Subject: Desktop LTO tape drive

Hello,

We supply backup systems to small offices, and we need an external half-height LTO tape drive: a desktop box with one cartridge slot. We expect to take 20,000 a year at no more than €700 each from your gate.

The cartridge is fixed: 105.4 mm wide, 102 mm long and 21.5 mm high. Its single reel is driven by face teeth from below. The leader pin, 3.2 x 19.2 mm, sits behind a sliding door on the right, near the end that goes in first. The tape is 846 m long, 12.65 mm wide and 6.2 µm thick, with four data bands 2.86 mm apart. It runs at up to 7.4 m/s and 0.5 to 1 N, with 16 tracks at a time, for 160 MB/s. The write-protect window and the memory chip must be read.

Server builders will buy the drive without its box. It must come out as one unit and fit a half-height 5.25 inch bay: 146.1 mm wide and 41.5 mm high at most behind its front panel, with M3 holes underneath, 139.7 x 79.2 mm apart.

The box may be 240 mm wide, 370 mm deep and 65 mm high, and weigh 5 kg. It needs a C14 mains inlet for 100 to 240 V, two SFF-8088 SAS sockets and an RJ45 service socket.

Pushing a cartridge in should take no more than 15 N, and the tape should be on the machine's own reel within 10 s. An empty slot must close itself against dust. If the power fails, our technician must get the cartridge out unharmed with hand tools. Rooms reach 35 °C; the air leaving the box may be 20 °C warmer. IEC 62368-1 and EN 55032 class B apply.

The maker is a precision metal and plastics firm. It assembles by hand, and its deburring drums take nothing longer than 150 mm.

Regards,
Purchasing

# The design

## What the cartridge and the bay demand

The tape's section is 846,000 x 0.0062 = 5,245 mm². On a 40 mm hub that makes a pack of 91 mm, so the take-up reel is 93 mm across. Pulling 1 N at 7.4 m/s takes 7.4 W, and 1 N on a full pack is 46 N mm. Four bands need 3 x 2.86 = 8.6 mm of head travel.

The hard limit is height. In 41.5 mm I must stack a reel motor, a 21.5 mm cartridge and whatever threads the tape.

## Choices weighed

| Question | Chosen | Rejected |
|---|---|---|
| Place of the 42 x 180 x 42 mm supply | Beside the drive | On top: 41 + 42 = 83 mm, over 65. Lengthwise behind: 220 + 180 = 400 mm, over 370. Crosswise behind: fits, but stands in the way of the drive's air and cables |
| Take-up reel | Behind the cartridge | Beside it: 105 + 93 = 198 mm, over 146 |
| Engaging the cartridge's reel | Cartridge sinks onto a fixed motor | Rising motor: either the tape path moves up 4 mm and the threader's gear reaches 42.3 mm, or the motor must sink through the bay's floor |
| Drawing the tape out | Arm with a trailing link | Rigid arm: the pickup point is 54.7 mm from its pivot, the take-up hub 46 mm |
| Drive's base | Machined die casting | Milled block: about 3.1 kg of aluminium, mostly chips, too dear for a €700 drive. Sheet with fitted posts: each post adds its own error and hand work |
| Case | Folded steel | Moulded case: large tools, and still a shield inside |

## In, then down

The carrier takes the cartridge 18 mm inward, then sinks 4.8 mm. The cartridge lands on three pads after 4.0 mm, so the carrier's floor ends 0.8 mm clear of it. Two leaf springs hold it down. A fixed finger holds the door back during the inward move.

One shuttle does everything in a 32 mm stroke: 18 mm of travel, 6.5 mm on 36° ramps, and a 7.5 mm dwell that swings the retractor. A worm gear motor drives it through a 14-tooth pinion of 7 mm pitch radius: 285 N mm / 7 mm = 41 N. Lifting the cartridge off the chuck's magnet should need about 20 N, perhaps 30 N with poor grease; this is an estimate to be tested. The worm holds position without power.

The rack pulls at the right wall only. A tail on the shuttle, with a fin along the guide plate's edge, keeps it square. A rail cast on the deck carries the driven wall.

## Out of the door and round the head

The retractor swings a hooked leader block into the door, where it takes the leader pin. The threader arm then draws the block along a groove, outside the rollers and head, into a slot in the take-up hub. The link floats, so the hub centres the block.

The motor gives 190 x 34/14 = 461 N mm at the arm, or 10 N at its 46 mm radius; I allow 6 N. Loading takes 0.73 turn at 20 rpm, 2.2 s. Threading takes 1.49 turns at 30 rpm, 3.0 s.

When power fails, the leader must come back past a head stopped at any height. The arm therefore arches over the head, 0.55 mm above its highest unpowered position and 0.5 mm below the lid. The threader's shaft has a slot under a hole in the lid; the cartridge's reel motor and the loader's worm take a hex key.

## Steady tape, moving head

Four flanged rollers leave the tape 0.1 mm of side play. Each turns on two bearings under a wave washer: 5 N/mm x 0.4 mm = 2 N of preload. A stepper with a 0.5 mm lead screw moves the head from band to band over 9 mm; a voice coil on two flexures follows the tracks over ±0.2 mm.

## Air and earth

I budget 35 W. At a 15 °C rise that needs 35 / (1.2 x 1005 x 0.015) = 1.9 l/s. The 40 mm fan gives 4.7 l/s in free air. Air enters through the drive's front and leaves at the rear.

Six spring fingers, a rear gasket and toothed washers join cover and chassis electrically.

## Materials and processes at 20,000 a year

| Pieces | Material | Process, and what it asks |
|---|---|---|
| Chassis | Galvanised steel 1.21 mm | Stamped, bent; edges brushed by hand, too long for the drums |
| Cover | Steel 0.91 mm | The same, then powder coated with earth points masked |
| Lid, loader frame, guide plate | Galvanised steel | Stamped; slots and webs wider than the sheet; the lid, 203 mm long, is too long for the drums and is brushed by hand too, since server builders handle it bare |
| Shuttle, carrier, catch plate | Stainless 430 | Stamped, tumbled; no zinc to rub off |
| Earthing fingers, catch, hold-downs, flexures | Stainless 301 strip | Stamped; generous radii on the loaded leaves |
| Bezel, faceplate, flap, eject button | PC-ABS V0 | Moulded; draft, even walls |
| Power button; window | PC V0; PC | Moulded |
| Entry guides, slider, leader block, retractor | Acetal | Moulded; gates off running faces |
| Arm, link, chuck | PA6-GF30 | Moulded |
| Take-up reel | Clear PC | Moulded; hub's barrel turned, flange welded on |
| Head carriage and holder | PPS-GF40 | Moulded; the post's bore reamed |
| Deck | Aluminium A380 | Die cast; draft, ribs, machining stock on datum faces; 203 mm long, so deburred by hand too |
| Rollers | Aluminium 6061-T6 | Turned in one chucking, hard anodised |
| Axles, loader pins | Stainless 304 | Cold headed; axles ground |
| Pinions | Sintered steel | Pressed, hardened; straight walls |
| Coil springs; flap spring | Stainless 304; 301 | Coiled; bent |
| Boards | FR4 | Etched, placed, reflowed |

Motors, fan, supply, sockets, switches, bearings, head, voice coil, sensor modules and terminal sleeves are bought. The supply gives 12 V, 5 A.

## Building it

1. Fit reel motors, chuck and take-up reel to the deck; then retractor, rollers and head unit.
2. Nest carrier, frame, slider and shuttle, rivet their pins and screw the loader down.
3. Add the guide plate with its arm, then main board, lid and faceplate.
4. Fit sockets, fan, switch and bezel to the chassis.
5. Lower in the drive, add the supply, wire both and push the sleeves over the mains terminals.
6. Slide the cover on from the rear; stick on the feet.

## Check against the brief

| Target | Verdict |
|---|---|
| 240 x 370 x 65 mm | Met: 213 x 335 x 58, over rear screw heads and feet |
| 5 kg | To be weighed; estimate 3.3 kg |
| Half-height bay | Drawn 146.0 x 41.3 mm, holes 139.7 x 79.2, out as one unit. The folded lid has only 0.1 mm for tolerance: narrow it or prove its bends |
| Cartridge fits | Met: 0.4 mm a side in guides and carrier, 1.1 mm in the slot's height |
| 846 m of tape | Solid pack 91 mm in a 93 mm reel; that leaves 0.3 µm a layer for trapped air, to be measured at full speed |
| Four bands | Met: 9 mm of travel for 8.6 |
| 7.4 m/s, 0.5 to 1 N, 16 tracks, 160 MB/s | To be tested; 7.4 W from a 10 W motor |
| Write-protect and memory | Modules lie under the cartridge; to be tested |
| Push of 15 N | To be tested; the catch needs about 8 N: 11 N on a 25° slope with friction 0.2. Hold-downs and flap are still to be added |
| Threaded in 10 s | 5.2 s at rated motor speeds; to be tested |
| Slot closes itself | Not yet: the sprung flap ends 1.8 mm above the sill, 3.6 mm at its notches. It must reach lower and cover them |
| Recovery by hand | Provided, but cover and faceplate must come off; to be tested. A full reel has (45.5 - 20) / 0.0062 = 4,100 layers, so some 4,000 turns of the key: it needs a crank, and the take-up reel a drag. Mains can return meanwhile: the cord must be unplugged first, and insulating sleeves cover the mains terminals of inlet, switch and supply |
| Air 20 °C warmer | To be tested with the box's real resistance |
| Mains and data sockets | Met: C14 into a 100-240 V supply, two SFF-8088, one RJ45 |
| IEC 62368-1, EN 55032 | To be tested; the window, take-up reel, acetal and nylon pieces are not V0 grades, so each must be shown exempt or change material |
| €700 | Not costed. The casting, stamped loader and bought motors and supply serve it |

These weak spots stay open:

- A cartridge pushed in sideways is not keyed out; the entry guides need a key, or the loader must sense the stall and eject it. Neither is in the model yet.
- The one-sided rack relies on greased guides with 0.2 mm of play; its jamming limit must be worked out.
- Brushing the two large sheets and the lid, and deburring the deck, costs bench time on every unit, which the costing must include.

design.py (build123d, millimetres) builds the pieces and their assembly, and ends with product, the parts list, where each made piece names the folder of its shop programs. Its other words: bodies: what moves as one, the first standing still; joins: how the copies of a body hold; joints: a tree, each at 0 in the pose drawn; stops: copies that meet at the end of a range; couples: gears, screws, belts and cables; followers: pushed along until they touch; springs: their two ends; cables: drawn only; order: each copy with the way it comes from, and how far; show: about six seconds of the product at work; pushed: stays until it is moved on; bends: pressed aside as the other moves; yearly: how many are made in a year; spec: the ratings, loads, sizes and flows of such a product. Part 1 of 3:

FILE: design.py
"""External half-height LTO tape drive: a desktop case with supply and fan round a 5.25 inch drive."""
from math import acos, asin, atan2, cos, degrees, dist, pi, radians, sin, tan

from build123d import *


CUT, KEEP = Mode.SUBTRACT, Mode.INTERSECT
SIDES = (-1, 1)
DRAFT, CAST_DRAFT = 0.8, 1.5
PILOT = 1.6  # for 2.2 mm screws in plastic
THIN, SHEET, THICK = 0.76, 0.91, 1.21  # steel gauges; a plain bend has a radius of one thickness


def polar(r, angle, about=(0, 0)):
    return about[0] + r * cos(radians(angle)), about[1] + r * sin(radians(angle))


def pair(x, y, dx=0, dy=0):
    return [(x + s * dx, y + s * dy) for s in SIDES]


def heading(a, b):
    return degrees(atan2(b[1] - a[1], b[0] - a[0]))


# ---- Case: x across, y from the front, z from the table
WIDTH, DEPTH, BOTTOM, TOP = 213, 332, 4, 58
CORNER, LEAN, SEAM, WALL = 2.5, 7, 19, 2.2
MIDDLE = (BOTTOM + TOP) / 2
RECESS_W, RECESS_TOP, SILL_FRONT, SILL_REAR = 152, 54, 5.7, 10.7
POWER, POWER_D, DISH_D, POWER_STROKE = (81, 19.5), 12.5, 16.5, 2
DRIVE_AT = (-19.5, 6, 11.5)
LIP_Z, LIP_W = 4.5, 14  # the cover's lips under the floor
EDGE_BREAK = 0.25  # brushed onto the cut edges of cover, chassis and lid after stamping
FLOOR, REAR = 5.5, DEPTH - SHEET  # outer faces of the chassis
FINGER_GAP, FINGER_T, FINGER_W, FINGER_BOW = 1.2, 0.15, 14, 0.4  # earthing fingers between chassis and cover
RIM_X, RIM_Z = WIDTH / 2 - SHEET - FINGER_GAP, TOP - SHEET - FINGER_GAP
SIDE_TOP, SIDE_FINGERS, GASKET = 23, (70, 170, 270), (204, 5, 1.8)
TIE_W, TIE_Z, TIE_SCREWS = 12, (9, 53), pair(0, 46, dx=99)  # the cover's flanges behind the rear wall
COVER_SCREWS = [(s * 97.5, y) for s in SIDES for y in (45, 305)]
FEET = [(s * 72, y) for s in SIDES for y in (35, 305)]
BEZEL_SCREWS = [(x, z) for x in (-100.9, 99) for z in (36, 49)] + [(63, 49)]
SWITCH_SCREWS = pair(*POWER, dx=10)
SWITCH_TABS = pair(0, 5, dx=4.5) + pair(0, -5, dx=2)  # mains above, lamp below
SUPPLY_AT, SUPPLY_SIZE = (81, 165), (42, 180, 42)
SUPPLY_SCREWS = [(SUPPLY_AT[0] + a * 8, SUPPLY_AT[1] + b * 75) for a in SIDES for b in SIDES]
EARTH = (62, 285)
FAN, FAN_SIZE, FAN_DEPTH, FAN_HOLES = (22, MIDDLE), 40, 20, 32
FAN_SCREWS = [(FAN[0] + a * FAN_HOLES / 2, FAN[1] + b * FAN_HOLES / 2) for a in SIDES for b in SIDES]
INLET, SAS, JACK = (71, MIDDLE), [(-76, 22), (-76, 40)], (-32, 22)
INLET_NOSE, SAS_NOSE, JACK_NOSE = (28, 31, 20), (18, 11.5, 14), (16, 14, 13)  # width, height, screw from the middle
SOCKETS = [(INLET, INLET_NOSE), (JACK, JACK_NOSE), *[(at, SAS_NOSE) for at in SAS]]
SOCKET_SCREWS = [p for at, nose in SOCKETS for p in pair(*at, dx=nose[2])]
INLET_SCREWS, PORT_SCREWS, EAR_T, WASHER_T = SOCKET_SCREWS[:2], SOCKET_SCREWS[2:], 5, 0.4
WIRE_CLIPS = pair(*SUPPLY_AT, dy=70)
SLEEVE_BORE, SLEEVE_WALL, SLEEVE_REACH = 4, 0.8, 3  # on the mains terminals, and over the ends of their wires

# ---- Drive front: x from the drive's middle, y from the faceplate's front, z from the drive's underside
FACE_W, FACE_Z, FACE_D, FACE_T, FACE_RIM = 150, (-0.5, 42), 5, 2.2, 1.4
SLOT_X, SLOT_W, SLOT_Z, MOUTH = -12, 110, (15, 37.6), 1.2
NOTCH_X, NOTCH_W, NOTCH_Z = 25.5, 10.5, 13.2
VENT_Z, VENT_H = (1.3, 6.5), 3.6
FLAP_W, FLAP_T, FLAP_BOTTOM, HINGE, STUB_D, EAR = 105, 1.5, 16.8, (3.8, 39), 2, 4.5
EJECT, EJECT_D = (52.5, 31), 10.3
EJECT_GAP, EJECT_CLICK, EJECT_TRAVEL = 0.3, 0.25, 0.35  # play before the switch; where it clicks and bottoms
WINDOW_X, WINDOW_T, WINDOW_STEP = (46.5, 73.8), 1.3, 0.8
LAMPS, DIGIT = [(61, 34), (66.5, 34)], (63, 18.5)  # behind the tinted window
PANEL_X, PANEL_Y, PANEL_Z, PANEL_SCREWS = (47, 70), 8, (12.5, 39), [(52, 17), (66.5, 27.5)]  # display board
PANEL_PLUG = (57, 35)
CLIP_Z, CLIP_W, CLIP_Y = (14, 33), 6, 15  # faceplate clips
GUIDE_PEGS, GUIDE_PEG_X, GUIDE_T, SEAT_X = (10.5, 26), 56.2, 3, (55.6, 58.4)  # entry guides and the flap's seats
FLAP_WIRE, FLAP_COIL, FLAP_TURNS, FLAP_PITCH, FLAP_LEGS = 0.3, 1.3, 6, 0.32, (5.5, 7)
FLAP_SLANT = degrees(asin((FLAP_COIL + FLAP_WIRE / 2) / EAR))
FLAP_WIND = 360 * FLAP_TURNS + 90 + FLAP_SLANT

# ---- Drive body, 5.25 inch half-height bay with its M3 bottom holes
DRIVE_W, DRIVE_H, DRIVE_END, DECK, DECK_T = 146, 41.3, 208, 8, 2
BAY_HOLES = [(s * 139.7 / 2, FACE_D + 47.4 + y) for s in SIDES for y in (0, 79.2)]
LID_POSTS, DIMPLE = [(64.5, 20), (64.5, 199), (-64.5, 199), (-62, 118)], 1.8
BOARD_Z, BOARD_T = 5.2, 1.6
BOARD_OUTLINE = [(-65, 85), (65, 85), (65, 137), (47, 137), (47, 150), (65, 150), (65, 214), (8, 214), (8, 126), (-65, 126)]
BOARD_SCREWS = [(-58, 108), (55, 115), (60, 176), (14, 186), (48, 199)]
SENSOR, CHIP, CHIP_SIZE, CHIP_H, PAD_T, PAD_GAP = (-25, 90.5), (-30, 116), 17, 1.7, 1, 0.75
LOADER_HOLE, PANEL_HOLE, GROMMET_L = (60, 78), (53, 17.5), 6  # slots for leads, which pass their plugs
PROTECT, READER, SENSOR_L, SENSOR_W = (-58, 17.5), (26, 17.5), 12, (10, 18)  # write-protect sensor and cartridge memory reader
# Mouths of the main board's sockets
PLUGS = {"host": (36.5, 214), "network": (8, 200), "chuck": (-45, 85), "reel": (0, 126), "display": (28, 85), "loader": (45, 85),
         "protect": (-57, 85), "memory": (15, 85), "threader": (21.5, 110), "stepper": (16, 139.5), "head": (52, 155)}

# ---- Loader, for an LTO cartridge of 105.4 x 102 x 21.5
CARRIER_W, CARRIER_END, LOW_WALL_END, PLAY = 106.2, 90, 75, 0.3
FRAME_W = CARRIER_W + 2 * (SHEET + PLAY)
SHUTTLE_W = FRAME_W + 2 * (SHEET + PLAY)
REACH, DROP, RAMP, DWELL = 18, 4.8, 6.5, 7.5
# The cartridge lands on three pads, the rear two with pins; the carrier sinks on, and its springs press the cartridge down
CARTRIDGE_H, PAD_Z, PAD_D, PADS = 21.5, 11, 7, [(SLOT_X, 16), *pair(SLOT_X, 95, dx=42)]
DATUM_D, STROKE = 3.8, REACH + RAMP + DWELL
PIN_D, PIN_L, TENON_D, RIVET_D, TRACK_W = 3, 4, 2, 2.9, 3.2
CARRIER_PINS, CARRIER_PIN_Z = {-1: (25, 80), 1: (25, 51)}, 20.5
FRAME_PINS, FRAME_PIN_Z = {-1: (44, 81), 1: (47,)}, 28
FRAME_SCREWS = [(SLOT_X + s * 24, y) for s in SIDES for y in (18, 75)]
SLIDER_L, SLIDER_T, SLIDER_Z, GATE_ROOM = 8, 1.2, (CARRIER_PIN_Z - DROP - 3, CARRIER_PIN_Z + 3), 0.8
LEAF_T, CATCH_AT, CATCH_W, CATCH_ROOT = 0.38, (20.3, 62.5), 10, 6.5
ROOF_Z, HOLD_DOWNS = SLOT_Z[0] + CARTRIDGE_H + 1 + LEAF_T, pair(SLOT_X, 33, dx=46.5)
BRIDGE, FINGER_X, SHOULDER, SHOULDER_HEAD = (30, 54.5), (46.3, 49.1), (3, 2.5), (4.5, 1)
GUIDE_SCREW = FINGER_X[0] - SHOULDER[0] / 2 - 0.1, BRIDGE[1] + STROKE + SHOULDER_HEAD[0] / 2  # guides, holds down and stops the shuttle
MODULE, PINION_TEETH, ARM_TEETH, GEAR_W = 1, 14, 34, 3
RACK_X, RACK_Z = 49, 9.4
TAIL_W, FIN_Y, FIN_Z, GUIDE_GAP = 16, (126, 134), 32, 0.2  # the shuttle's tail, whose fin runs along the guide plate's edge
RAIL, RAIL_W = [(45.2, 50), (45.2, 84)], 3.8  # cast on the deck and greased; it carries the shuttle's driven wall
LOADER = (RACK_X + MODULE * PINION_TEETH / 2, 48)
LOADER_Z, LOADER_EARS = 13, [(0, -11.5), (10.5, 9)]
LOADER_POSTS = [(LOADER[0] + x, LOADER[1] + y) for x, y in LOADER_EARS]
LOAD_TURN = degrees(STROKE / (MODULE * PINION_TEETH / 2))

# ---- Tape path, for 12.65 mm tape
TAPE_Z = PAD_Z + CARTRIDGE_H / 2
PIN_FLOOR = TAPE_Z - 20.5 / 2  # what the LTO leader pin (3.2 x 19.2) passes over ends at this height
PIVOT, ARM, LINK, HUB_ANGLE = (21, 143.5), 46, 30, 162
PICKUP, TAKE_UP, SUPPLY_REEL = (53.2, 99.3), polar(ARM, HUB_ANGLE, PIVOT), (-14, 56)
# The arm's angles with the link's tip at the cartridge's door and in the hub
PARK, HOME = [heading(PIVOT, p) + degrees(acos((ARM**2 + dist(PIVOT, p) ** 2 - LINK**2) / (2 * ARM * dist(PIVOT, p)))) for p in (PICKUP, TAKE_UP)]
ELBOW, ELBOW_D, LINK_PLAY, BEND_R, LEAVE = polar(ARM, PARK, PIVOT), 4, 0.05, 13, 17  # the groove leaves the door in a bend, at this angle
ROTOR_D, ROTOR_TOP, STATOR_Z, STATOR_R, ROTOR_R = 40, 9.5, 3.5, 24.5, 13.5
SCREW_ANGLES, STATORS = (90, 210, 330), [(SUPPLY_REEL, 180), (TAKE_UP, 0)]
STATOR_SCREWS = [polar(STATOR_R, a + turn, centre) for centre, turn in STATORS for a in SCREW_ANGLES]
ROTOR_SCREWS = [polar(ROTOR_R, a) for a in SCREW_ANGLES]
CHUCK_D, CHUCK_T, HUB_T, REEL_D, HUB_D, FLANGE_T, FLANGE_GAP = 43, 1.6, 2, 93, 40, 1.4, 13.3
HUB_BORE, HUB_WALL, HUB_RIBS, HUB_FILLET, FLANGE_TAPER = 6.05, 2.2, (0, 55, 125, 180), FLANGE_T / 2, 0.3
BALANCE_D, BALANCE_HOLES = 13, [polar(34, 57.5 + s * 27) for s in SIDES]
BLOCK_W, BLOCK_H, PEG_BEHIND, PEG_D, PARKED, SWING = 7, 15.2, 9, 2.8, -6, 72
BLOCK_Z, HUB_SLOT = TAPE_Z - BLOCK_H / 2, BLOCK_W + 1
PEG_R, PEG_ANGLE = 2 * ARM * sin(radians(PEG_BEHIND / 2)), 270 - PEG_BEHIND / 2
PUSH_PEG, SPRING_PEG = (6.2, 230), (7, 42)  # on the retractor: radius and angle
CHANNEL_W, PUSH = 6.2, SWING + 1.5  # it turns further than the block, by the play of its channel
PUSHED = polar(PUSH_PEG[0], PUSH_PEG[1] + PARKED - PUSH, PICKUP)  # the push peg with the block in the door; a sensor looks up at it
SPRING_POST, REST_POST = (62, 131), polar(CHANNEL_W / 2 + 1.25, PEG_ANGLE + PARKED + 90, polar(6.3, PEG_ANGLE + PARKED, PICKUP))
SPRING_D, SPRING_WIRE, SPRING_Z, RETRACTOR_WELL = 2.4, 0.3, 9.3, (SHOULDER_HEAD[0] + 0.4, SHOULDER[1] - 0.2)
ROLLERS = [(48.3, 109), *[polar(34, a, PIVOT) for a in (-24, 24, 75)]]  # the first stands beside the cartridge's door
ROLLER_D, ROLLER_RIM, ROLLER_H, TAPE_W, LEAD_IN = 12, 13.6, 16, 12.75, 0.5
ROLLER_BORE, ROLLER_SEAT, BEARING_W, PRELOAD_H = 6, 7.02, 3, 0.5  # for two 683 bearings, preloaded by a wave washer
ROLLER_Z = TAPE_Z - ROLLER_H / 2
ROLLER_GROOVES, GROOVE_W, GROOVE_D = [ROLLER_H / 2 + k for k in range(-2, 3)], 0.5, 0.2
AXLE_D, AXLE_L, AXLE_HEAD, LAND = 3, 24, (4.2, 1), 0.4
DECK_BORE, STAGE_BORE, BLOCK_BORE = 2.98, 3.03, 3.1  # reamed: a press fit and two running fits
PLATE_Z, PLATE_EDGE, PLATE_POSTS = 32.5, -38, [(67.5, 93), (54, 190), (12, 200), (6, 115)]
PLATE_TOP, GEAR_Z, ARM_W, GUIDE_W, STANDOFF, WAVE_GAP = PLATE_Z + THICK, 35.3, 8, 3.2, (4.2, 5), 0.7
LEADER_SHANK, KNURL_D, KNURL_L = PLATE_TOP + LINK_PLAY - BLOCK_Z - AXLE_HEAD[1], 2.4, 4
THREADER = polar(MODULE * (PINION_TEETH + ARM_TEETH) / 2, -90, PIVOT)
THREADER_SCREWS = pair(*THREADER, dx=4.5)
ARM_STOPS = [polar(30, a + s * degrees(asin((ARM_W + STANDOFF[0]) / 2 / 30)), PIVOT) for a, s in ((PARK, -1), (HOME, 1))]
MAGNET_R = 24
ARM_SENSORS = [polar(MAGNET_R, a, PIVOT) for a in (PARK, HOME)]
THREAD_TURN = (HOME - PARK) * ARM_TEETH / PINION_TEETH

# ---- Head actuator, parked at its lowest
HEAD_X, HEAD_SIZE, LIFT, LEAD = 58.4, (3, 6, 22), 9, 0.5
STAGE_Z, STAGE_H, BAR = 11, 12.5, (4, 9)
POST, STEPPER, ROD, LOW_SENSOR = (32, 149), (32, 139.5), (32, 127), (41, 145.5)
BUSH_Z, STEPPER_Z, STEPPER_TURN, BIAS_D, BIAS_WIRE = 9, 9, -45, 4.2, 0.25
STEPPER_SCREWS = [polar(s * 8, STEPPER_TURN, STEPPER) for s in SIDES]
ANCHOR_X, COIL_X, HOLDER_X = 40.5, 47, HEAD_X - HEAD_SIZE[0] - BAR[0] / 2
FLEXURE_T, FLEXURE_HOLES, FINE = 0.06, 2.1, 0.2
SHELF, COIL_TOP, SEAT_PARTING = (12, 14), 21, HOLDER_X + BAR[0] / 2 - 1
BIAS_L = PLATE_Z - SHELF[1]
# The threader arm arches over the head at any height, so that the leader comes back by hand when the power has failed
HEAD_TOP = STAGE_Z + (STAGE_H + HEAD_SIZE[2]) / 2 + LIFT
ARCH_R, ARCH_Z, ARCH_L, ARCH_T, ARCH_SLOPE = HEAD_X - HEAD_SIZE[0] / 2 - PIVOT[0], HEAD_TOP + 0.55, 7.8, 2.2, 30


# ---- Features
def block(x, y, z, mode=Mode.ADD):
    """A box between two values on each axis."""
    with Locations((sum(x) / 2, sum(y) / 2, sum(z) / 2)):
        Box(*(abs(b - a) for a, b in (x, y, z)), mode=mode)


def span(middle, size):
    return middle - size / 2, middle + size / 2


def rounds(points, d, z0, z1, draft=0, mode=Mode.ADD, plane=Plane.XY):
    """Bosses or holes from z0 to z1 on the plane: d across at z1, wider toward z0 by the draft."""
    start = plane.offset(z0) if z1 > z0 else -plane.offset(z0)
    with Locations(*[start.shift_origin(plane.from_local_coords((x, y, z0))) for x, y in points]):
        h, base = abs(z1 - z0), (Align.CENTER, Align.CENTER, Align.MIN)
        if draft:
            Cone(d / 2 + h * tan(radians(draft)), d / 2, h, align=base, mode=mode)
        else:
            Cylinder(d / 2, h, align=base, mode=mode)


def pins_y(points, d, y0, y1, draft=0, mode=Mode.ADD):
    """The same along y, at points (x, z)."""
    rounds(points, d, -y0, -y1, draft, mode, Plane.XZ)


def front(y):
    """The sketch plane (x, z) at a depth y; it extrudes toward the front."""
    return Plane.XZ.offset(-y)


def patch(x, y, r=0, mode=Mode.ADD):
    """A rectangle between two values on each axis of a sketch."""
    with Locations((sum(x) / 2, sum(y) / 2)):
        size = abs(x[1] - x[0]), abs(y[1] - y[0])
        RectangleRounded(*size, r, mode=mode) if r else Rectangle(*size, mode=mode)


def track(a, b, width, mode=Mode.ADD):
    SlotCenterPoint(((a[0] + b[0]) / 2, (a[1] + b[1]) / 2), b, width, mode=mode)


def arc_slot(centre, r, start, sweep, width):
    with BuildSketch() as slot:
        with BuildLine(mode=Mode.PRIVATE) as path:
            CenterArc(centre, r, start, sweep)
        SlotArc(path.edge(), width)
    return slot.sketch


def fold(plane, points, t, limits, r=None):
    """Sheet bent along these points of its middle, between two limits along the plane's normal."""
    with BuildSketch(plane.offset(limits[0])) as section:
        with BuildLine():
            FilletPolyline(*points, radius=(r or t) + t / 2)
        trace(line_width=t)
    extrude(section.sketch, limits[1] - limits[0], dir=plane.z_dir)


def fold_y(points, t, y, r=None):
    fold(Plane.XZ, points, t, (-y[1], -y[0]), r)


def dimples(points, d, h, z, t):
    """Embosses with 45 degree walls in a sheet whose far face is at z; h is negative downward."""
    t = t if h > 0 else -t
    rounds(points, d, z + t, z + t + h, 45)
    rounds(points, d, z, z + h, 45, CUT)


def gear_outline(teeth, backlash=0.15):
    """Involute teeth of 20 degrees, the first on +x."""
    pitch = MODULE * teeth / 2
    base, root, tip = pitch * cos(radians(20)), pitch - 1.25 * MODULE, pitch + MODULE

    def half(r):
        roll = max((r / base) ** 2 - 1, 0) ** 0.5
        return degrees((pi * MODULE - backlash) / 4 / pitch + tan(radians(20)) - radians(20) - roll + asin(roll / (1 + roll**2) ** 0.5))

    with BuildSketch() as gear:
        with BuildLine():
            for a in (360 * k / teeth for k in range(teeth)):
                for s in SIDES:
                    ThreePointArc(*[polar(r, a + s * half(r)) for r in (max(base, root), pitch, tip)])
                    if base > root:
                        Line(*[polar(r, a + s * half(r)) for r in (root, base)])
                Line(*[polar(tip, a + s * half(tip)) for s in SIDES])
                Line(polar(root, a + half(root)), polar(root, a + 360 / teeth - half(root)))
        make_face()
    return gear.sketch


def key_socket(plane, flats, depth):
    with BuildSketch(plane) as section:
        RegularPolygon(flats / 2, 6, major_radius=False)
    extrude(section.sketch, -depth, mode=CUT)


def d_section(d):
    with BuildSketch() as section:
        Circle(d / 2)
        patch((d / 2 - 0.5, d), (-d, d), mode=CUT)
    return section.sketch


# ---- Case
def break_edges(sheet, t):
    """Chamfers the outline of a folded sheet on both sides: the edges that only one broad face has."""
    edges = [e for f in sheet.faces() if f.area > t * f.outer_wire().length / 2 for e in f.edges()]
    chamfer([e for e in edges if edges.count(e) == 1], EDGE_BREAK)


def make_cover(brushed=True):
    x, z0, z1 = (WIDTH - SHEET) / 2, LIP_Z + SHEET / 2, TOP - SHEET / 2
    lip = WIDTH / 2 - LIP_W
    with BuildPart() as cover:
        fold_y([(-lip, z0), (-x, z0), (-x, z1), (x, z1), (x, z0), (lip, z0)], SHEET, (SEAM + 0.2, DEPTH), CORNER - SHEET)
        block(span(0, WIDTH), (DEPTH - 3, DEPTH), (TIE_Z[0] - 1.2, TIE_Z[1] + 1.2), CUT)
        for s in SIDES:
            fold(Plane.XY, [(s * x, DEPTH - 3), (s * x, DEPTH - SHEET / 2), (s * (WIDTH / 2 - TIE_W), DEPTH - SHEET / 2)], SHEET, TIE_Z)
        if brushed:
            break_edges(cover, SHEET)
        rounds(COVER_SCREWS, 3.6, 0, FLOOR, mode=CUT)
        pins_y(TIE_SCREWS, 3.6, REAR, DEPTH, mode=CUT)
    return cover.part


CHASSIS_BAY = [(DRIVE_AT[0] + x, DRIVE_AT[1] + y) for x, y in BAY_HOLES]
SEAT_D, SEAT_H = 8, DRIVE_AT[2] - FLOOR - THICK
GRILLE = [(FAN[0] + 5.8 * (i + j / 2), FAN[1] + 5.05 * j) for i in range(-3, 4) for j in range(-3, 4) if abs(i + j) <= 3]
GRILLE_D, KEY_HOLE_D, KEY_HOLE = 4.5, 5, (DRIVE_AT[0] + SUPPLY_REEL[0], DRIVE_AT[1] + SUPPLY_REEL[1])

def make_chassis(brushed=True):
    z, x, y, inner = FLOOR + THICK / 2, RIM_X - THICK / 2, REAR - THICK / 2, RIM_X - 3
    tab = [(SEAM + 12, z), (SEAM + THICK / 2, z), (SEAM + THICK / 2, RECESS_TOP)]
    with BuildPart() as chassis:
        fold_y([(-x, SIDE_TOP), (-x, z), (x, z), (x, SIDE_TOP)], THICK, (SEAM + 12, REAR - 16))
        block((-inner, inner), (REAR - 16, REAR - 12), (FLOOR, FLOOR + THICK))
        fold(Plane.YZ, [(REAR - 12, z), (y, z), (y, RIM_Z - THICK / 2), (REAR - 15, RIM_Z - THICK / 2)], THICK, span(0, 2 * RIM_X - 0.8))
        # Two front tabs carry the bezel and the switch; the drive passes between them
        left, right = DRIVE_AT[0] - FACE_W / 2 - 0.5, DRIVE_AT[0] + FACE_W / 2 + 1.5
        for limits in ((-RIM_X + 0.3, left), (right, RIM_X - 0.3)):
            fold(Plane.YZ, tab, THICK, limits)
        block((left + 1.5, right - 1.5), (SEAM + 0.2, SEAM + 5), (FLOOR, FLOOR + THICK))
        for s in SIDES:
            block((s * inner, s * WIDTH), (SEAM + 8, SEAM + 12), (0, TOP), CUT)
        block((-inner, inner), (SEAM + 5, SEAM + 12), (FLOOR, FLOOR + THICK))
        if brushed:
            break_edges(chassis, THICK)
            pins_y(GRILLE, GRILLE_D, REAR, REAR - EDGE_BREAK, 45, CUT)
            rounds([KEY_HOLE], KEY_HOLE_D, FLOOR, FLOOR + EDGE_BREAK, 45, CUT)
        dimples(CHASSIS_BAY, SEAT_D, SEAT_H, FLOOR, THICK)
        rounds(CHASSIS_BAY + SUPPLY_SCREWS, 3.4, 0, DRIVE_AT[2], mode=CUT)
        rounds(COVER_SCREWS, 4.2, 0, MIDDLE, mode=CUT)
        rounds([EARTH], 4, 0, MIDDLE, mode=CUT)
        rounds([KEY_HOLE], KEY_HOLE_D, 0, MIDDLE, mode=CUT)  # for the key that rewinds the tape by hand
        pins_y(TIE_SCREWS, 4.2, REAR - THICK, REAR, mode=CUT)
        for points, d in ((BEZEL_SCREWS, 2.6), (SWITCH_SCREWS, 3.4), ([POWER], 8)):
            pins_y(points, d, SEAM, SEAM + THICK, mode=CUT)
        with BuildSketch(front(REAR)):  # sockets, and the seat and grille of a 40 mm fan
            for (x, z), (w, h, _) in SOCKETS:
                patch(span(x, w + 0.4), span(z, h + 0.4), 0.6)
            with Locations(*SOCKET_SCREWS, *FAN_SCREWS):
                Circle(1.7)
            with Locations(*GRILLE):
                Circle(GRILLE_D / 2)
        extrude(amount=THICK, mode=CUT)
    return chassis.part


def make_spring_finger():
    """Three bowed tines on a foot, drawn free: the cover presses them down by their bow."""
    z, rise = FINGER_T / 2, FINGER_GAP + FINGER_BOW
    with BuildPart() as finger:
        fold(Plane.YZ, [(0, z), (4, z), (9, rise), (11.5, rise - 0.6)], FINGER_T, span(0, FINGER_W), 1)
        for x in (-FINGER_W / 6, FINGER_W / 6):
            block(span(x, 0.8), (3, 12), (-1, 2), CUT)
    return finger.part


BEZEL_FACE = Plane((0, 0, BOTTOM), x_dir=(1, 0, 0), z_dir=(0, -(TOP - BOTTOM), LEAN))
POWER_Y = LEAN * (POWER[1] - BOTTOM) / (TOP - BOTTOM)
RECESS_END = DRIVE_AT[1] + 2.3


def bezel_outline(inset):
    with BuildSketch() as outline:
        patch(span(0, WIDTH - 2 * inset), (BOTTOM + inset, TOP - inset), max(CORNER - inset, 1.4))
    return outline.sketch


def bezel_room():
    """The hollow behind the bezel's face and round its recess."""
    with BuildPart() as room:
        extrude(front(SEAM) * bezel_outline(WALL), SEAM, taper=DRAFT)
        split(bisect_by=BEZEL_FACE.offset(-WALL), keep=Keep.BOTTOM)
        for y, wall, z in ((WALL, 1.9, BOTTOM), (RECESS_END, 1.8, SILL_REAR - 1.6)):
            with BuildSketch(front(y)):
                patch(span(DRIVE_AT[0], RECESS_W + 2 * wall), (z, TOP))
        loft(mode=CUT)
        fillet(room.faces().filter_by(BEZEL_FACE)[0].edges().filter_by(lambda e: abs(e.center().Y - RECESS_END) > 0.01), WALL / 2)
    return room.part


def make_bezel():
    x = DRIVE_AT[0]
    with BuildPart() as bezel:
        extrude(front(SEAM) * bezel_outline(0), SEAM, taper=DRAFT)
        split(bisect_by=BEZEL_FACE, keep=Keep.BOTTOM)
        fillet(bezel.faces().filter_by(BEZEL_FACE)[0].edges(), 1.2)
        add(bezel_room(), mode=CUT)
        # A tongue carries the cover's front edge
        with BuildSketch(front(SEAM)):
            add(bezel_outline(SHEET + 0.15))
            add(bezel_outline(WALL), mode=CUT)
            patch(span(0, WIDTH), (0, RECESS_TOP + 1), mode=CUT)
        extrude(amount=-3)
        for bx, bz in BEZEL_SCREWS:
            pins_y([(bx, bz)], 4.4, LEAN * (bz - BOTTOM) / (TOP - BOTTOM) + 1, SEAM, DRAFT)
        pins_y(BEZEL_SCREWS, PILOT, SEAM, SEAM - 7, DRAFT, CUT)
        # Recess with its sloping sill
        with BuildSketch(front(0)):
            patch(span(x, RECESS_W + 0.2), (SILL_FRONT - 0.2, RECESS_TOP + 0.1))
        with BuildSketch(front(DRIVE_AT[1])):
            patch(span(x, RECESS_W), (SILL_REAR, RECESS_TOP))
        loft(mode=CUT)
        block(span(x, RECESS_W), (DRIVE_AT[1], RECESS_END + 1), (SILL_REAR, RECESS_TOP), CUT)
        # Dish and hole for the power button
        with Locations(BEZEL_FACE.shift_origin((POWER[0], POWER_Y, POWER[1]))):
            Cone(POWER_D / 2, DISH_D / 2, 1, align=(Align.CENTER, Align.CENTER, Align.MAX), mode=CUT)
        pins_y([POWER], POWER_D + 1, 0, POWER_Y + WALL + 1, mode=CUT)
    return bezel.part


def make_power_button():
    """Translucent cap, lit from the switch; its face is at y = 0."""
    length = 10
    with BuildPart() as cap:
        pins_y([(0, 0)], POWER_D, length, 0, DRAFT)
        fillet(cap.edges().sort_by(Axis.Y)[0], 0.5)
        pins_y([(0, 0)], POWER_D - 2.4, length, 1.4, DRAFT, CUT)
        pins_y([(0, 0)], 6.6, 1.4, length, DRAFT)
        with BuildSketch(front(length)):  # four crush ribs grip the switch's 3.3 mm stem
            RectangleRounded(3.5, 3.5, 0.3)
            with PolarLocations(1.95, 4):
                Circle(0.4, mode=CUT)
        extrude(amount=3, mode=CUT)
        pins_y([(0, 0)], 2.6, length - 3, 1.4, DRAFT, CUT)
        with BuildSketch(front(0)):
            add(arc_slot((0, 0), 2.8, 120, 300, 0.7))
            track((0, 0.8), (0, 3.4), 0.7)
        extrude(amount=-0.3, mode=CUT)
    return cap.part


# ---- Drive front
def window_outline(grow=0):
    with BuildSketch() as outline:
        patch((WINDOW_X[0] - grow, WINDOW_X[1] + grow), (FACE_Z[0] - 3 * grow, FACE_Z[1] + 3 * grow), 0.8)
        track((EJECT[0] - 10, EJECT[1]), EJECT, EJECT_D + 2.4 - 2 * grow, CUT)
    return outline.sketch


def make_faceplate(staked=True):
    inner, clip = FACE_W / 2 - FACE_RIM, DRIVE_W / 2 - THIN - 0.1
    mouth = span(SLOT_X, SLOT_W + 2 * MOUTH)
    with BuildPart() as plate:
        with BuildSketch(front(FACE_D)):
            patch(span(0, FACE_W), FACE_Z, 0.8)
        extrude(amount=FACE_D - FACE_T)
        extrude(plate.faces().sort_by(Axis.Y)[0], FACE_T, taper=DRAFT)
        block((-inner, inner), (FACE_T, FACE_D), (FACE_Z[0] + FACE_RIM, FACE_Z[1] - FACE_RIM), CUT)
        extrude(front(WINDOW_STEP) * window_outline(0.1), WINDOW_STEP, mode=CUT)
        # Cartridge slot, its lead-in and the two notches of its sill
        with BuildSketch(front(MOUTH)):
            patch(span(SLOT_X, SLOT_W), SLOT_Z)
        with BuildSketch(front(0)):
            patch(mouth, (SLOT_Z[0] - MOUTH, SLOT_Z[1] + MOUTH))
        loft(mode=CUT)
        block(span(SLOT_X, SLOT_W), (0, FACE_T), SLOT_Z, CUT)
        for s in SIDES:
            block(span(SLOT_X + s * NOTCH_X, NOTCH_W), (0, FACE_T), (NOTCH_Z, SLOT_Z[1]), CUT)
        # Vents with sloping floors, and ribs behind their bars
        with BuildSketch(Plane.YZ.offset(SLOT_X)):
            for z in VENT_Z:
                Polygon((0, z), (FACE_T - 0.5, z + 1.4), (FACE_T, z + 1.4), (FACE_T, z + VENT_H), (0, z + VENT_H), align=None)
        extrude(amount=SLOT_W / 2 + MOUTH, both=True, mode=CUT)
        for x in (-28, 0, 28):
            block(span(SLOT_X + x, 1.2), (FACE_T, FACE_D - 0.5), (FACE_Z[0] + FACE_RIM, NOTCH_Z - 1))
        pins_y([EJECT], EJECT_D + 0.5, 0, FACE_T, mode=CUT)
        pins_y(LAMPS, 3, 0, FACE_T, mode=CUT)
        block(span(DIGIT[0], 6), (0, FACE_T), span(DIGIT[1], 9), CUT)
        pins_y(PANEL_SCREWS, 4.4, FACE_T, PANEL_Y, DRAFT)
        pins_y(PANEL_SCREWS, PILOT, PANEL_Y, FACE_T, DRAFT, CUT)
        # Pegs, heat staked over the entry guides
        pegs, (head, height) = [(SLOT_X + s * GUIDE_PEG_X, z) for s in SIDES for z in GUIDE_PEGS], (3.2, 0.7) if staked else (1.95, 1.9)
        pins_y(pegs, 2, FACE_T, FACE_T + GUIDE_T, DRAFT)
        pins_y(pegs, head, FACE_T + GUIDE_T, FACE_T + GUIDE_T + height, DRAFT)
        for s in SIDES:
            # Pads in front of and over the flap's stubs
            x, seat = [SLOT_X + s * a for a in SEAT_X], STUB_D / 2 + 0.1
            block(x, (FACE_T, HINGE[0] - seat), (HINGE[1] - seat, FACE_Z[1] - FACE_RIM))
            block(x, (FACE_T, FACE_D), (HINGE[1] + seat, FACE_Z[1] - FACE_RIM))
            # Clips that catch in the lid's skirts
            for z in CLIP_Z:
                block((s * clip, s * FACE_W), (FACE_T, FACE_D), span(z, CLIP_W + 2), CUT)
                with BuildSketch(front(FACE_T)):
                    patch((s * (clip - 1.5), s * clip), span(z, CLIP_W))
                extrude(amount=FACE_T - CLIP_Y - 3, taper=DRAFT)
                with BuildSketch(Plane.XY.offset(z)):
                    Polygon(*[(s * (clip + a), CLIP_Y + b) for a, b in ((-0.5, 0), (0.7, 0), (0.7, 0.5), (-0.5, 3))][::s], align=None)
                extrude(amount=CLIP_W / 2 - 0.5, both=True)
    return plate.part


def make_window():
    with BuildPart() as window:
        extrude(front(WINDOW_STEP) * window_outline(), WINDOW_T - 0.5)
        extrude(window.faces().sort_by(Axis.Y)[0], 0.5, taper=40)
    return window.part


def make_eject_button():
    """Its flange lies behind the faceplate, with a flat against the entry guide."""
    with BuildPart() as button:
        pins_y([(0, 0)], EJECT_D, FACE_T, -1, DRAFT)
        fillet(button.edges().sort_by(Axis.Y)[0], 0.4)
        with BuildSketch(front(FACE_T)):
            Circle(EJECT_D / 2 + 1.2)
            patch((-EJECT_D / 2 - 0.5, 0), span(0, EJECT_D))
            patch((-EJECT_D, -EJECT_D / 2 - 0.5), span(0, 2 * EJECT_D), mode=CUT)
        extrude(amount=-1.2)
        pins_y([(0, 0)], EJECT_D - 2.6, FACE_T + 1.2, 0.5, mode=CUT)
        pins_y([(0, 0)], 2.2, 0.5, FACE_T + 1.2)
        with BuildSketch(front(-1)):
            Polygon((-2, 0), (2, 0), (0, 2.4), align=None)
            patch((-2, 2), (-1.6, -0.8))
        extrude(amount=-0.5, mode=CUT)
    return button.part


def make_flap():
    """Built about its hinge, which is the x axis."""
    bottom, half = FLAP_BOTTOM - HINGE[1], FLAP_W / 2
    with BuildPart() as flap:
        with BuildSketch(Plane.XZ):
            patch((-half, half), (bottom, 0), 1)
            patch(span(0, SLOT_W), (-EAR - 2, -EAR))
            for s in SIDES:  # feet that stop it behind the sill
                patch(span(s * (half - 4.5), 2), (SLOT_Z[0] - 0.6 - HINGE[1], bottom))
        extrude(amount=FLAP_T)
        rounds([(0, 0)], 2 * FLAP_T, -half, half, plane=Plane.YZ)
        rounds([(0, 0)], STUB_D, -half - 5.5, half + 5.5, plane=Plane.YZ)
    return flap.part


def make_flap_spring():
    """Wound along z; the first leg bears on the flap's ear, the second on the lid."""
    with BuildPart() as spring:
        with BuildLine():
            coil = Helix(FLAP_PITCH, FLAP_PITCH * FLAP_WIND / 360, FLAP_COIL, lefthand=True)
        with BuildSketch(Plane(coil @ 0, z_dir=coil % 0)):
            Circle(FLAP_WIRE / 2)
        sweep(path=coil, is_frenet=True)
        for end, length in zip(spring.faces().filter_by(GeomType.PLANE).sort_by(Axis.Z), FLAP_LEGS):
            extrude(end, length, dir=end.normal_at().project_to_plane(Plane.XY))
    return spring.part


def make_entry_guide(side):
    """Leads the cartridge in, and holds one stub of the flap against the faceplate."""
    inner, outer, depth, seat = CARRIER_W / 2, SEAT_X[1], GUIDE_T, STUB_D / 2 + 0.1
    with BuildPart() as guide:
        with BuildSketch(front(FACE_T)):
            patch((inner, outer), (GUIDE_PEGS[0] - 2.3, HINGE[1] - EAR - 3.5))
            patch((inner - 3, outer), (SLOT_Z[0] - 2, SLOT_Z[0]))
            patch(SEAT_X, (SLOT_Z[0], HINGE[1] + seat))
            with Locations(*[(GUIDE_PEG_X, z) for z in GUIDE_PEGS]):
                Circle(1.1, mode=CUT)
        extrude(amount=-depth)
        with BuildSketch(Plane.XY.offset(SLOT_Z[0])):
            Polygon((inner, FACE_T), (inner + 1.6, FACE_T), (inner, FACE_T + 2), align=None)
        extrude(amount=HINGE[1], mode=CUT)
        block(SEAT_X, (FACE_T + depth, FACE_T + depth + 1.2), (HINGE[1] - 4, HINGE[1] + seat))
        block(SEAT_X, (FACE_T, HINGE[0] + seat), span(HINGE[1], 2 * seat), CUT)
        if side < 0:
            mirror(about=Plane.YZ, mode=Mode.REPLACE)
    return guide.part


def make_display_board():
    with BuildPart() as board:
        with BuildSketch():
            patch(PANEL_X, PANEL_Z, 1)
            with Locations(*PANEL_SCREWS):
                Circle(1.2, mode=CUT)
        extrude(amount=BOARD_T)
    return board.part


# ---- Drive body
BOSS_Z = DECK - DECK_T
HEAD_WELL = (46, 68), span(PIVOT[1], 15)  # passes the ends of the head's flat cables, and takes their loops
LID_SEAT = DRIVE_H - THIN - DIMPLE
DECK_RIBS = [pair(0, 10, dx=71), pair(0, 25, dx=71), pair(-52, 45, dy=35), pair(36, 45, dy=35), [(-58, 133), (-58, 204)], [(-71, 192), (2, 192)]]
# Bosses on top of the deck: places, diameter, top
DECK_BOSSES = [(LID_POSTS, 4.8, LID_SEAT), (PLATE_POSTS, 4.8, PLATE_Z), (ROLLERS, 6.4, ROLLER_Z), (LOADER_POSTS, 5, LOADER_Z),
               ([POST], 6.4, BUSH_Z), ([ROD], 6.4, STAGE_Z), (STEPPER_SCREWS, 4.6, STEPPER_Z), (BOARD_SCREWS, 5, DECK + 1.5)]
# Tapped holes: places, size, mouth, foot of the thread
DECK_TAPS = [(LID_POSTS, 2, LID_SEAT, LID_SEAT - 5), (PLATE_POSTS, 2, PLATE_Z, PLATE_Z - 5), (LOADER_POSTS, 2, LOADER_Z, BOSS_Z),
             (STEPPER_SCREWS, 2, STEPPER_Z, BOSS_Z), (BOARD_SCREWS, 2, DECK + 1.5, BOARD_Z), (STATOR_SCREWS, 2, DECK, STATOR_Z),
             (FRAME_SCREWS, 2, DECK, BOSS_Z - 1.5), ([PICKUP, GUIDE_SCREW], 2, DECK, BOSS_Z), (BAY_HOLES, 3, DECK, 0)]

def deck_casting(stock=0):
    """The deck as it leaves the die, with this stock on its bosses, pads and motor seats."""
    with BuildPart() as deck:
        with BuildSketch(Plane.XY.offset(BOSS_Z)):
            patch(span(0, DRIVE_W), (FACE_D, DRIVE_END), 1.5)
        extrude(amount=DECK_T)
        with BuildSketch(Plane.XZ.offset(-FACE_D - 2)):
            for s in SIDES:
                Polygon(*[(s * (DRIVE_W / 2 - x), z) for x, z in ((0, BOSS_Z), (3.2, BOSS_Z), (2.3, BOSS_Z - 0.9), (1.9, 0), (0.2, 0))][::s], align=None)
        extrude(amount=FACE_D + 4 - DRIVE_END)
        for s in SIDES:
            for y, way in ((FACE_D + 2, 1), (DRIVE_END - 2, -1)):
                with BuildSketch(Plane.YZ.offset(s * (DRIVE_W / 2 - 2))):
                    Polygon(*[(y, 0), (y + way * 0.4, 0), (y, BOSS_Z)][::way], align=None)
                extrude(amount=2, both=True, mode=CUT)
        for width, height, taper in ((3, 0.5, 45), (2, 2.5, 3)):  # ribs on a foot
            with BuildSketch(Plane.XY.offset(BOSS_Z)):
                for ends in DECK_RIBS:
                    track(*ends, width)
            extrude(amount=-height, taper=taper)
        rounds(BAY_HOLES, 5.6, BOSS_Z, 0, CAST_DRAFT)
        rounds(STATOR_SCREWS, 5, BOSS_Z, STATOR_Z - stock, 3)
        rounds(FRAME_SCREWS, 5, BOSS_Z, BOSS_Z - 1.5, 3)
        rounds(BOARD_SCREWS, 5, BOSS_Z, BOARD_Z, 3)
        for points, d, top in DECK_BOSSES:
            rounds(points, d + 2 * (top - DECK) * tan(radians(CAST_DRAFT)), DECK, DECK + 0.8, 45)
            rounds(points, d - 2 * stock * tan(radians(CAST_DRAFT)), DECK, top + stock, CAST_DRAFT)
        for z, size, mode in ((DECK, CHIP_SIZE + 7, Mode.ADD), (BOSS_Z, CHIP_SIZE + 5, CUT)):  # a raised pan cools the controller
            with BuildSketch(Plane.XY.offset(z)):
                patch(span(CHIP[0], size), span(CHIP[1], size), 3)
            extrude(amount=BOARD_Z + CHIP_H + PAD_GAP - BOSS_Z, taper=45, mode=mode)
        with BuildSketch(Plane.XY.offset(DECK)):
            track(*RAIL, RAIL_W)
        extrude(amount=RACK_Z - GUIDE_GAP - DECK, taper=45)
        rounds(PADS, PAD_D, DECK, PAD_Z + stock, 3)
        rounds(PADS[1:], DATUM_D + stock, PAD_Z, PAD_Z + 1, 3 if stock else 0)
        rounds(PADS[1:], 2, PAD_Z + 1, PAD_Z + 2.4, 32)
        rounds([REST_POST], 2.4, DECK, DECK + 3.8, 3)
        rounds([SPRING_POST], 1.6, DECK, DECK + 3, 3)
        rounds(LID_POSTS + PLATE_POSTS, 2.5, BOSS_Z, DECK + 5, 3, CUT)
        for points, d in (([SUPPLY_REEL, TAKE_UP], ROTOR_D + 2), ([STEPPER], 10.4), ([THREADER], 14), ([SENSOR], 4), ([PUSHED, LOW_SENSOR], 4.9), ([PROTECT, READER], 8)):
            rounds(points, d, BOSS_Z, DECK, 3, CUT)
        with BuildSketch(Plane.XY.offset(BOSS_Z)):
            patch(*HEAD_WELL, 1.5)
            for hole in (LOADER_HOLE, PANEL_HOLE):
                track(*pair(*hole, dx=GROMMET_L / 2), 6.2)
        extrude(amount=DECK_T, taper=3, mode=CUT)
    return deck.part


def make_deck():
    with BuildPart() as deck:
        add(deck_casting())
        for points, d, mouth, foot in DECK_TAPS:
            rounds(points, d, mouth, foot, mode=CUT)
            if foot > DECK:
                rounds(points, 1.6, foot, foot - 1.2, mode=CUT)
        rounds(ROLLERS + [POST, ROD], DECK_BORE, 0, ROLLER_Z, mode=CUT)
        with BuildSketch(Plane.XY.offset(ROLLER_Z)), Locations(*ROLLERS):  # a land for the inner rings
            Circle(ROLLER_D / 2 - 2)
            Circle(AXLE_HEAD[0] / 2, mode=CUT)
        extrude(amount=-LAND, mode=CUT)
    return deck.part


def make_lid(brushed=True):
    x, z = (DRIVE_W - THIN) / 2, DRIVE_H - THIN / 2
    y = DRIVE_END - THIN / 2
    vents = [(7 * i, 24 + 7 * j) for i in range(-9, 10) for j in (-1.5, -0.5, 0.5, 1.5)]
    with BuildPart() as lid:
        fold_y([(-x, DECK + 0.2), (-x, z), (x, z), (x, DECK + 0.2)], THIN, (FACE_D, DRIVE_END - 3))
        fold(Plane.YZ, [(DRIVE_END - 3, z), (y, z), (y, DECK + 0.2)], THIN, span(0, DRIVE_W - 6))
        if brushed:
            break_edges(lid, THIN)
            pins_y(vents, 4.8, DRIVE_END, DRIVE_END - EDGE_BREAK, 45, CUT)
            rounds([THREADER], 4, DRIVE_H, DRIVE_H - EDGE_BREAK, 45, CUT)
        dimples(LID_POSTS, 5, -DIMPLE, DRIVE_H, THIN)
        rounds(LID_POSTS, 2.4, DECK, DRIVE_H, mode=CUT)
        rounds([THREADER], 4, DECK, DRIVE_H, mode=CUT)  # for the screwdriver that brings the leader back by hand
        for z in CLIP_Z:
            block(span(0, DRIVE_W), (CLIP_Y - 0.3, CLIP_Y + 4), span(z, CLIP_W), CUT)
        with BuildSketch(front(DRIVE_END)), Locations(*vents):
            Circle(2.4)
        extrude(amount=THIN, mode=CUT)
    return lid.part


def make_main_board():
    """Its parts face down, so it is drawn turned over about y."""
    with BuildPart() as board:
        with BuildSketch():
            Polygon(*[(-x, y) for x, y in BOARD_OUTLINE][::-1], align=None)
            fillet(vertices(), 2)
            for points, d in ((BOARD_SCREWS, 2.4), ([STEPPER], 12), ([THREADER], 10)):
                with Locations(*[(-x, y) for x, y in points]):
                    Circle(d / 2, mode=CUT)
        extrude(amount=BOARD_T)
    return board.part


# ---- Loader
def wall_plane(side, width):
    """The sketch plane (y, z) in the middle of a side wall whose inside is this wide."""
    return Plane.YZ.offset(SLOT_X + side * (width + SHEET) / 2)


def wall_x(side, width):
    return SLOT_X + side * (width + SHEET) / 2


def wall_pins(places, z, width):
    return [Pos(SLOT_X + s * width / 2, y, z) * Rot(0, s * 90, 0) for s in SIDES for y in places[s]]


def make_loader_pin():
    """Riveted flush into a countersink of its wall, whose inside is at z = 0."""
    with BuildPart() as pin:
        rounds([(0, 0)], PIN_D, SHEET, PIN_L)
        fillet(pin.edges().sort_by(Axis.Z)[-1], 0.3)
        rounds([(0, 0)], TENON_D, 0, SHEET)
        rounds([(0, 0)], TENON_D, 0, (RIVET_D - TENON_D) / 2, 45)
    return pin.part


def make_loader_frame():
    """Its greased L-shaped tracks take the carrier in, then down; a finger opens the cartridge's door."""
    z, top, start, end = DECK + SHEET / 2, FRAME_PIN_Z + 4, 8, 78.5
    left, right = (wall_x(s, FRAME_W) for s in SIDES)
    pin, slider = make_loader_pin(), CARRIER_PINS[1][1]
    with BuildPart() as frame:
        fold_y([(left, top), (left, z), (right, z), (right, top)], SHEET, (start, end))
        block(span(left, SHEET), (end, CARRIER_PINS[-1][1] + REACH + 5), (DECK + 3.5, top))
        block((left + 4, CATCH_AT[0] - CATCH_W / 2 - 1.5), (end, end + 5.5), span(z, SHEET))
        fold(Plane.XY, [(right, end), (right, end + 2.5), (right - 3.2, end + 2.5)], SHEET, span(TAPE_Z + 1, 6))
        chamfer([e for e in frame.edges().filter_by(Axis.Y) if abs(e.center().X - right + 3.2) < 0.01], 1)
        rounds([SUPPLY_REEL], ROTOR_D + 6, 0, top, mode=CUT)
        rounds(FRAME_SCREWS, 2.4, 0, top, mode=CUT)
        rounds(PADS[:1], PAD_D + 2, 0, top, mode=CUT)
        with BuildSketch(Plane.XY.offset(DECK)):
            for (x, y), width in zip((PROTECT, READER), SENSOR_W):
                patch(span(x, width + 1), span(y, SENSOR_L + 1), 0.6)
        extrude(amount=SHEET, mode=CUT)
        for s in SIDES:
            with BuildSketch(wall_plane(s, FRAME_W)):
                for y in CARRIER_PINS[s]:
                    track((y, CARRIER_PIN_Z), (y + REACH, CARRIER_PIN_Z), TRACK_W)
                    track((y + REACH, CARRIER_PIN_Z), (y + REACH, CARRIER_PIN_Z - DROP), TRACK_W)
                if s > 0:
                    patch((slider - SLIDER_L / 2 - 0.3, slider + REACH + SLIDER_L / 2), (SLIDER_Z[0] - 0.15, SLIDER_Z[1] + 0.15), 0.5)
                    with Locations((slider, CARRIER_PIN_Z)):  # clears the vestige of the slider's gate
                        SlotOverall(SLIDER_L + 2 * GATE_ROOM, TRACK_W)
            extrude(amount=SHEET, both=True, mode=CUT)
        with Locations(*wall_pins(FRAME_PINS, FRAME_PIN_Z, FRAME_W)):
            add(pin, mode=CUT)
    return frame.part


def make_slider():
    """Runs in the frame's right wall, and keeps the pin beside the cartridge's open door off the sheared zinc edges."""
    with BuildPart() as slider:
        with BuildSketch():
            patch(span(0, SLIDER_L), SLIDER_Z, 0.8)
            track((0, CARRIER_PIN_Z), (0, CARRIER_PIN_Z - DROP), TRACK_W, CUT)
        extrude(amount=SLIDER_T)
    return slider.part


def make_shuttle():
    """Straddles the frame. Its greased ramps drive the carrier and end in dwells, during which its finger turns the retractor."""
    z, top, start = 39.7, FRAME_PIN_Z + 5, 7.5
    left, right = (wall_x(s, SHUTTLE_W) for s in SIDES)
    down, pitch, tip = CARRIER_PIN_Z - DROP, pi * MODULE, PUSHED[1] - 1.5 - STROKE
    fin = PLATE_EDGE - GUIDE_GAP - SHEET / 2
    tail = fin - 2 * SHEET - TAIL_W, fin - 2 * SHEET
    with BuildPart() as shuttle:
        fold_y([(left, top), (left, z), (right, z), (right, top)], SHEET, BRIDGE)
        # The rack pulls at one side only: the tail keeps the shuttle square while it lifts the cartridge off the magnet
        block(tail, (BRIDGE[1], FIN_Y[1]), span(z, SHEET))
        fillet(shuttle.edges().filter_by(Axis.Z).filter_by_position(Axis.X, *span(sum(tail) / 2, TAIL_W + 1)).group_by(Axis.Y)[0], 4)
        fold_y([(tail[1], z), (fin, z), (fin, FIN_Z)], SHEET, FIN_Y)
        block(span(left, SHEET), (start, FRAME_PINS[-1][1] + 4), (down - 4, top))
        fold_y([(right, top), (right, RACK_Z + SHEET / 2), (FINGER_X[0], RACK_Z + SHEET / 2)], SHEET, (start, BRIDGE[1]))
        with BuildSketch(Plane.XY.offset(RACK_Z)) as rack:
            patch((FINGER_X[0], RACK_X + MODULE), (start, BRIDGE[1] + 7))
            patch(FINGER_X, (BRIDGE[1], tip))
            chamfer(rack.vertices().group_by(Axis.Y)[-1].sort_by(Axis.X)[0], 0.5)
            for y in (LOADER[1] - k * pitch for k in range(-1, 13)):
                gap = [(RACK_X + x, y + s * (pitch / 4 + 0.08 + x * tan(radians(20)))) for x, s in ((-1.15, 1), (-1.15, -1), (1, -1), (1, 1))]
                Polygon(*gap, align=None, mode=CUT)
        extrude(amount=SHEET)
        for s in SIDES:
            with BuildSketch(wall_plane(s, SHUTTLE_W)):
                for y in CARRIER_PINS[s]:
                    track((y, CARRIER_PIN_Z), (y - RAMP, down), TRACK_W)
                    track((y - RAMP, down), (y - RAMP - DWELL - 0.2, down), TRACK_W)
                for y in FRAME_PINS[s]:
                    track((y - 0.1, FRAME_PIN_Z), (y - STROKE - 0.2, FRAME_PIN_Z), TRACK_W)
            extrude(amount=SHEET, both=True, mode=CUT)
    return shuttle.part


CARRIER_FLOOR = SLOT_Z[0] - SHEET


def make_carrier():
    z, top, lip, start, rear = SLOT_Z[0] - SHEET / 2, 33, ROOF_Z + SHEET / 2, 11, CARRIER_END - 5
    left, right = (wall_x(s, CARRIER_W) for s in SIDES)
    pin = make_loader_pin()
    with BuildPart() as carrier:
        fold_y([(left, top), (left, z), (right, z), (right, top)], SHEET, (start, 60))
        fold_y([(left, top), (left, z), (right, z), (right, z + 3.7)], SHEET, (60, rear))  # low on the right, under the leader block
        # The corner at the door is open for the leader pin
        block((CATCH_AT[0] + CATCH_W / 2 - 0.5, right + SHEET), (LOW_WALL_END, rear), (CARRIER_FLOOR, top), CUT)
        for x, s in ((left, 1), (right, -1)):  # lips over the cartridge carry the hold-down springs
            fold_y([(x, top), (x, lip), (x + s * 11.5, lip)], SHEET, (32, 44))
        for x in (-50, 4):  # tabs that stop it
            fold(Plane.YZ, [(rear, z), (CARRIER_END + SHEET / 2, z), (CARRIER_END + SHEET / 2, z + 10)], SHEET, span(x, 10))
        with BuildSketch(Plane.XY.offset(CARRIER_FLOOR)):
            patch(span(SLOT_X, 56), (0, 62), 6)
            patch(span(CATCH_AT[0], CATCH_W + 1), (CATCH_AT[1] + 16, CARRIER_END), 1)
            with Locations(*FRAME_SCREWS):
                Circle(3)
            with Locations(*[(x, y - REACH) for x, y in PADS[1:]]):
                Circle(PAD_D / 2 + 1)
        extrude(amount=SHEET, mode=CUT)
        with Locations(*wall_pins(CARRIER_PINS, CARRIER_PIN_Z, CARRIER_W)):
            add(pin, mode=CUT)
    return carrier.part


def make_catch():
    """Lies under the carrier's floor and springs into a notch of the cartridge: 25 degrees in, 60 degrees out."""
    z, foot = -LEAF_T / 2, 16.3
    crest = polar(7.6, 25, (foot, z))
    with BuildPart() as catch:
        fold(Plane.YZ, [(0, z), (foot, z), crest, polar(3.4, -60, crest)], LEAF_T, span(0, CATCH_W), 6 * LEAF_T)
    return catch.part


def make_catch_plate():
    """Backs the catch, so that it bends at this plate's edge and not at the welds."""
    with BuildPart() as plate:
        with BuildSketch():
            patch(span(0, CATCH_W + 1), (0, CATCH_ROOT), 0.5)
        extrude(amount=THIN)
    return plate.part


def make_hold_down():
    """Welded at its front under a lip of the carrier, whose rear edge backs it."""
    z = -LEAF_T / 2
    with BuildPart() as leaf:
        fold(Plane.YZ, [(0, z), (22, z), (29, z - 1.6), (32, z - 0.4)], LEAF_T, span(0, 8), 6 * LEAF_T)
    return leaf.part


def make_pinion():
    with BuildPart() as pinion:
        extrude(gear_outline(PINION_TEETH), GEAR_W)
        extrude(d_section(3.06), GEAR_W, mode=CUT)
    return pinion.part


# ---- Reels
def make_chuck():
    """Sixty face teeth mesh with the cartridge's reel."""
    outer, inner, rim = CHUCK_D / 2, 18.5, 2.9
    with BuildPart() as chuck:
        Cylinder(outer, rim, align=(Align.CENTER, Align.CENTER, Align.MIN))
        with BuildSketch(Plane.XY.offset(CHUCK_T)):
            Circle(inner - 0.5)
            Circle(11.1, mode=CUT)
            Circle(10.1)
        extrude(amount=rim, mode=CUT)
        with BuildPart(mode=Mode.PRIVATE) as tooth:
            with BuildSketch(Plane.YZ.offset(inner)):
                Polygon((-0.8, rim), (0.8, rim), (0.2, rim + 1.1), (-0.2, rim + 1.1), align=None)
            extrude(amount=outer - inner - 0.2)
        with PolarLocations(0, 60):
            add(tooth.part)
        rounds(ROTOR_SCREWS, 2.3, 0, CHUCK_T, mode=CUT)
        rounds([(0, 0)], 6.1, 0, CHUCK_T, mode=CUT)
    return chuck.part


def leader_way(width, sweep=70, start=0):
    """The leader block's way, seen from its pin: the arm's pivot lies on -x, the tape follows on -y."""
    return arc_slot((-ARM, 0), ARM, -start, -sweep, width)


def on_way(r, behind):
    return polar(r, -behind, (-ARM, 0))


def flange_openings():
    """The lead-in of that way in both flanges, and the two holes that balance it with block and leader pin in the hub."""
    with BuildSketch() as openings:
        Polygon(*[on_way(ARM + r, a) for r, a in ((0, 22), (-7, 70), (22, 62))], align=None)
        with Locations(*BALANCE_HOLES):
            Circle(BALANCE_D / 2)
    return openings.sketch


def flange_section(inner, face, back):
    """It thins toward the rim on the tape's side."""
    rim = face + (FLANGE_TAPER if back > face else -FLANGE_TAPER)
    with BuildSketch(Plane.XZ) as section:
        Polygon((inner, back), (inner, face), (HUB_D / 2 + 2, face), (REEL_D / 2, rim), (REEL_D / 2, back), align=None)
    return section.sketch


FLANGE_Z = TAPE_Z - FLANGE_GAP / 2 - ROTOR_TOP
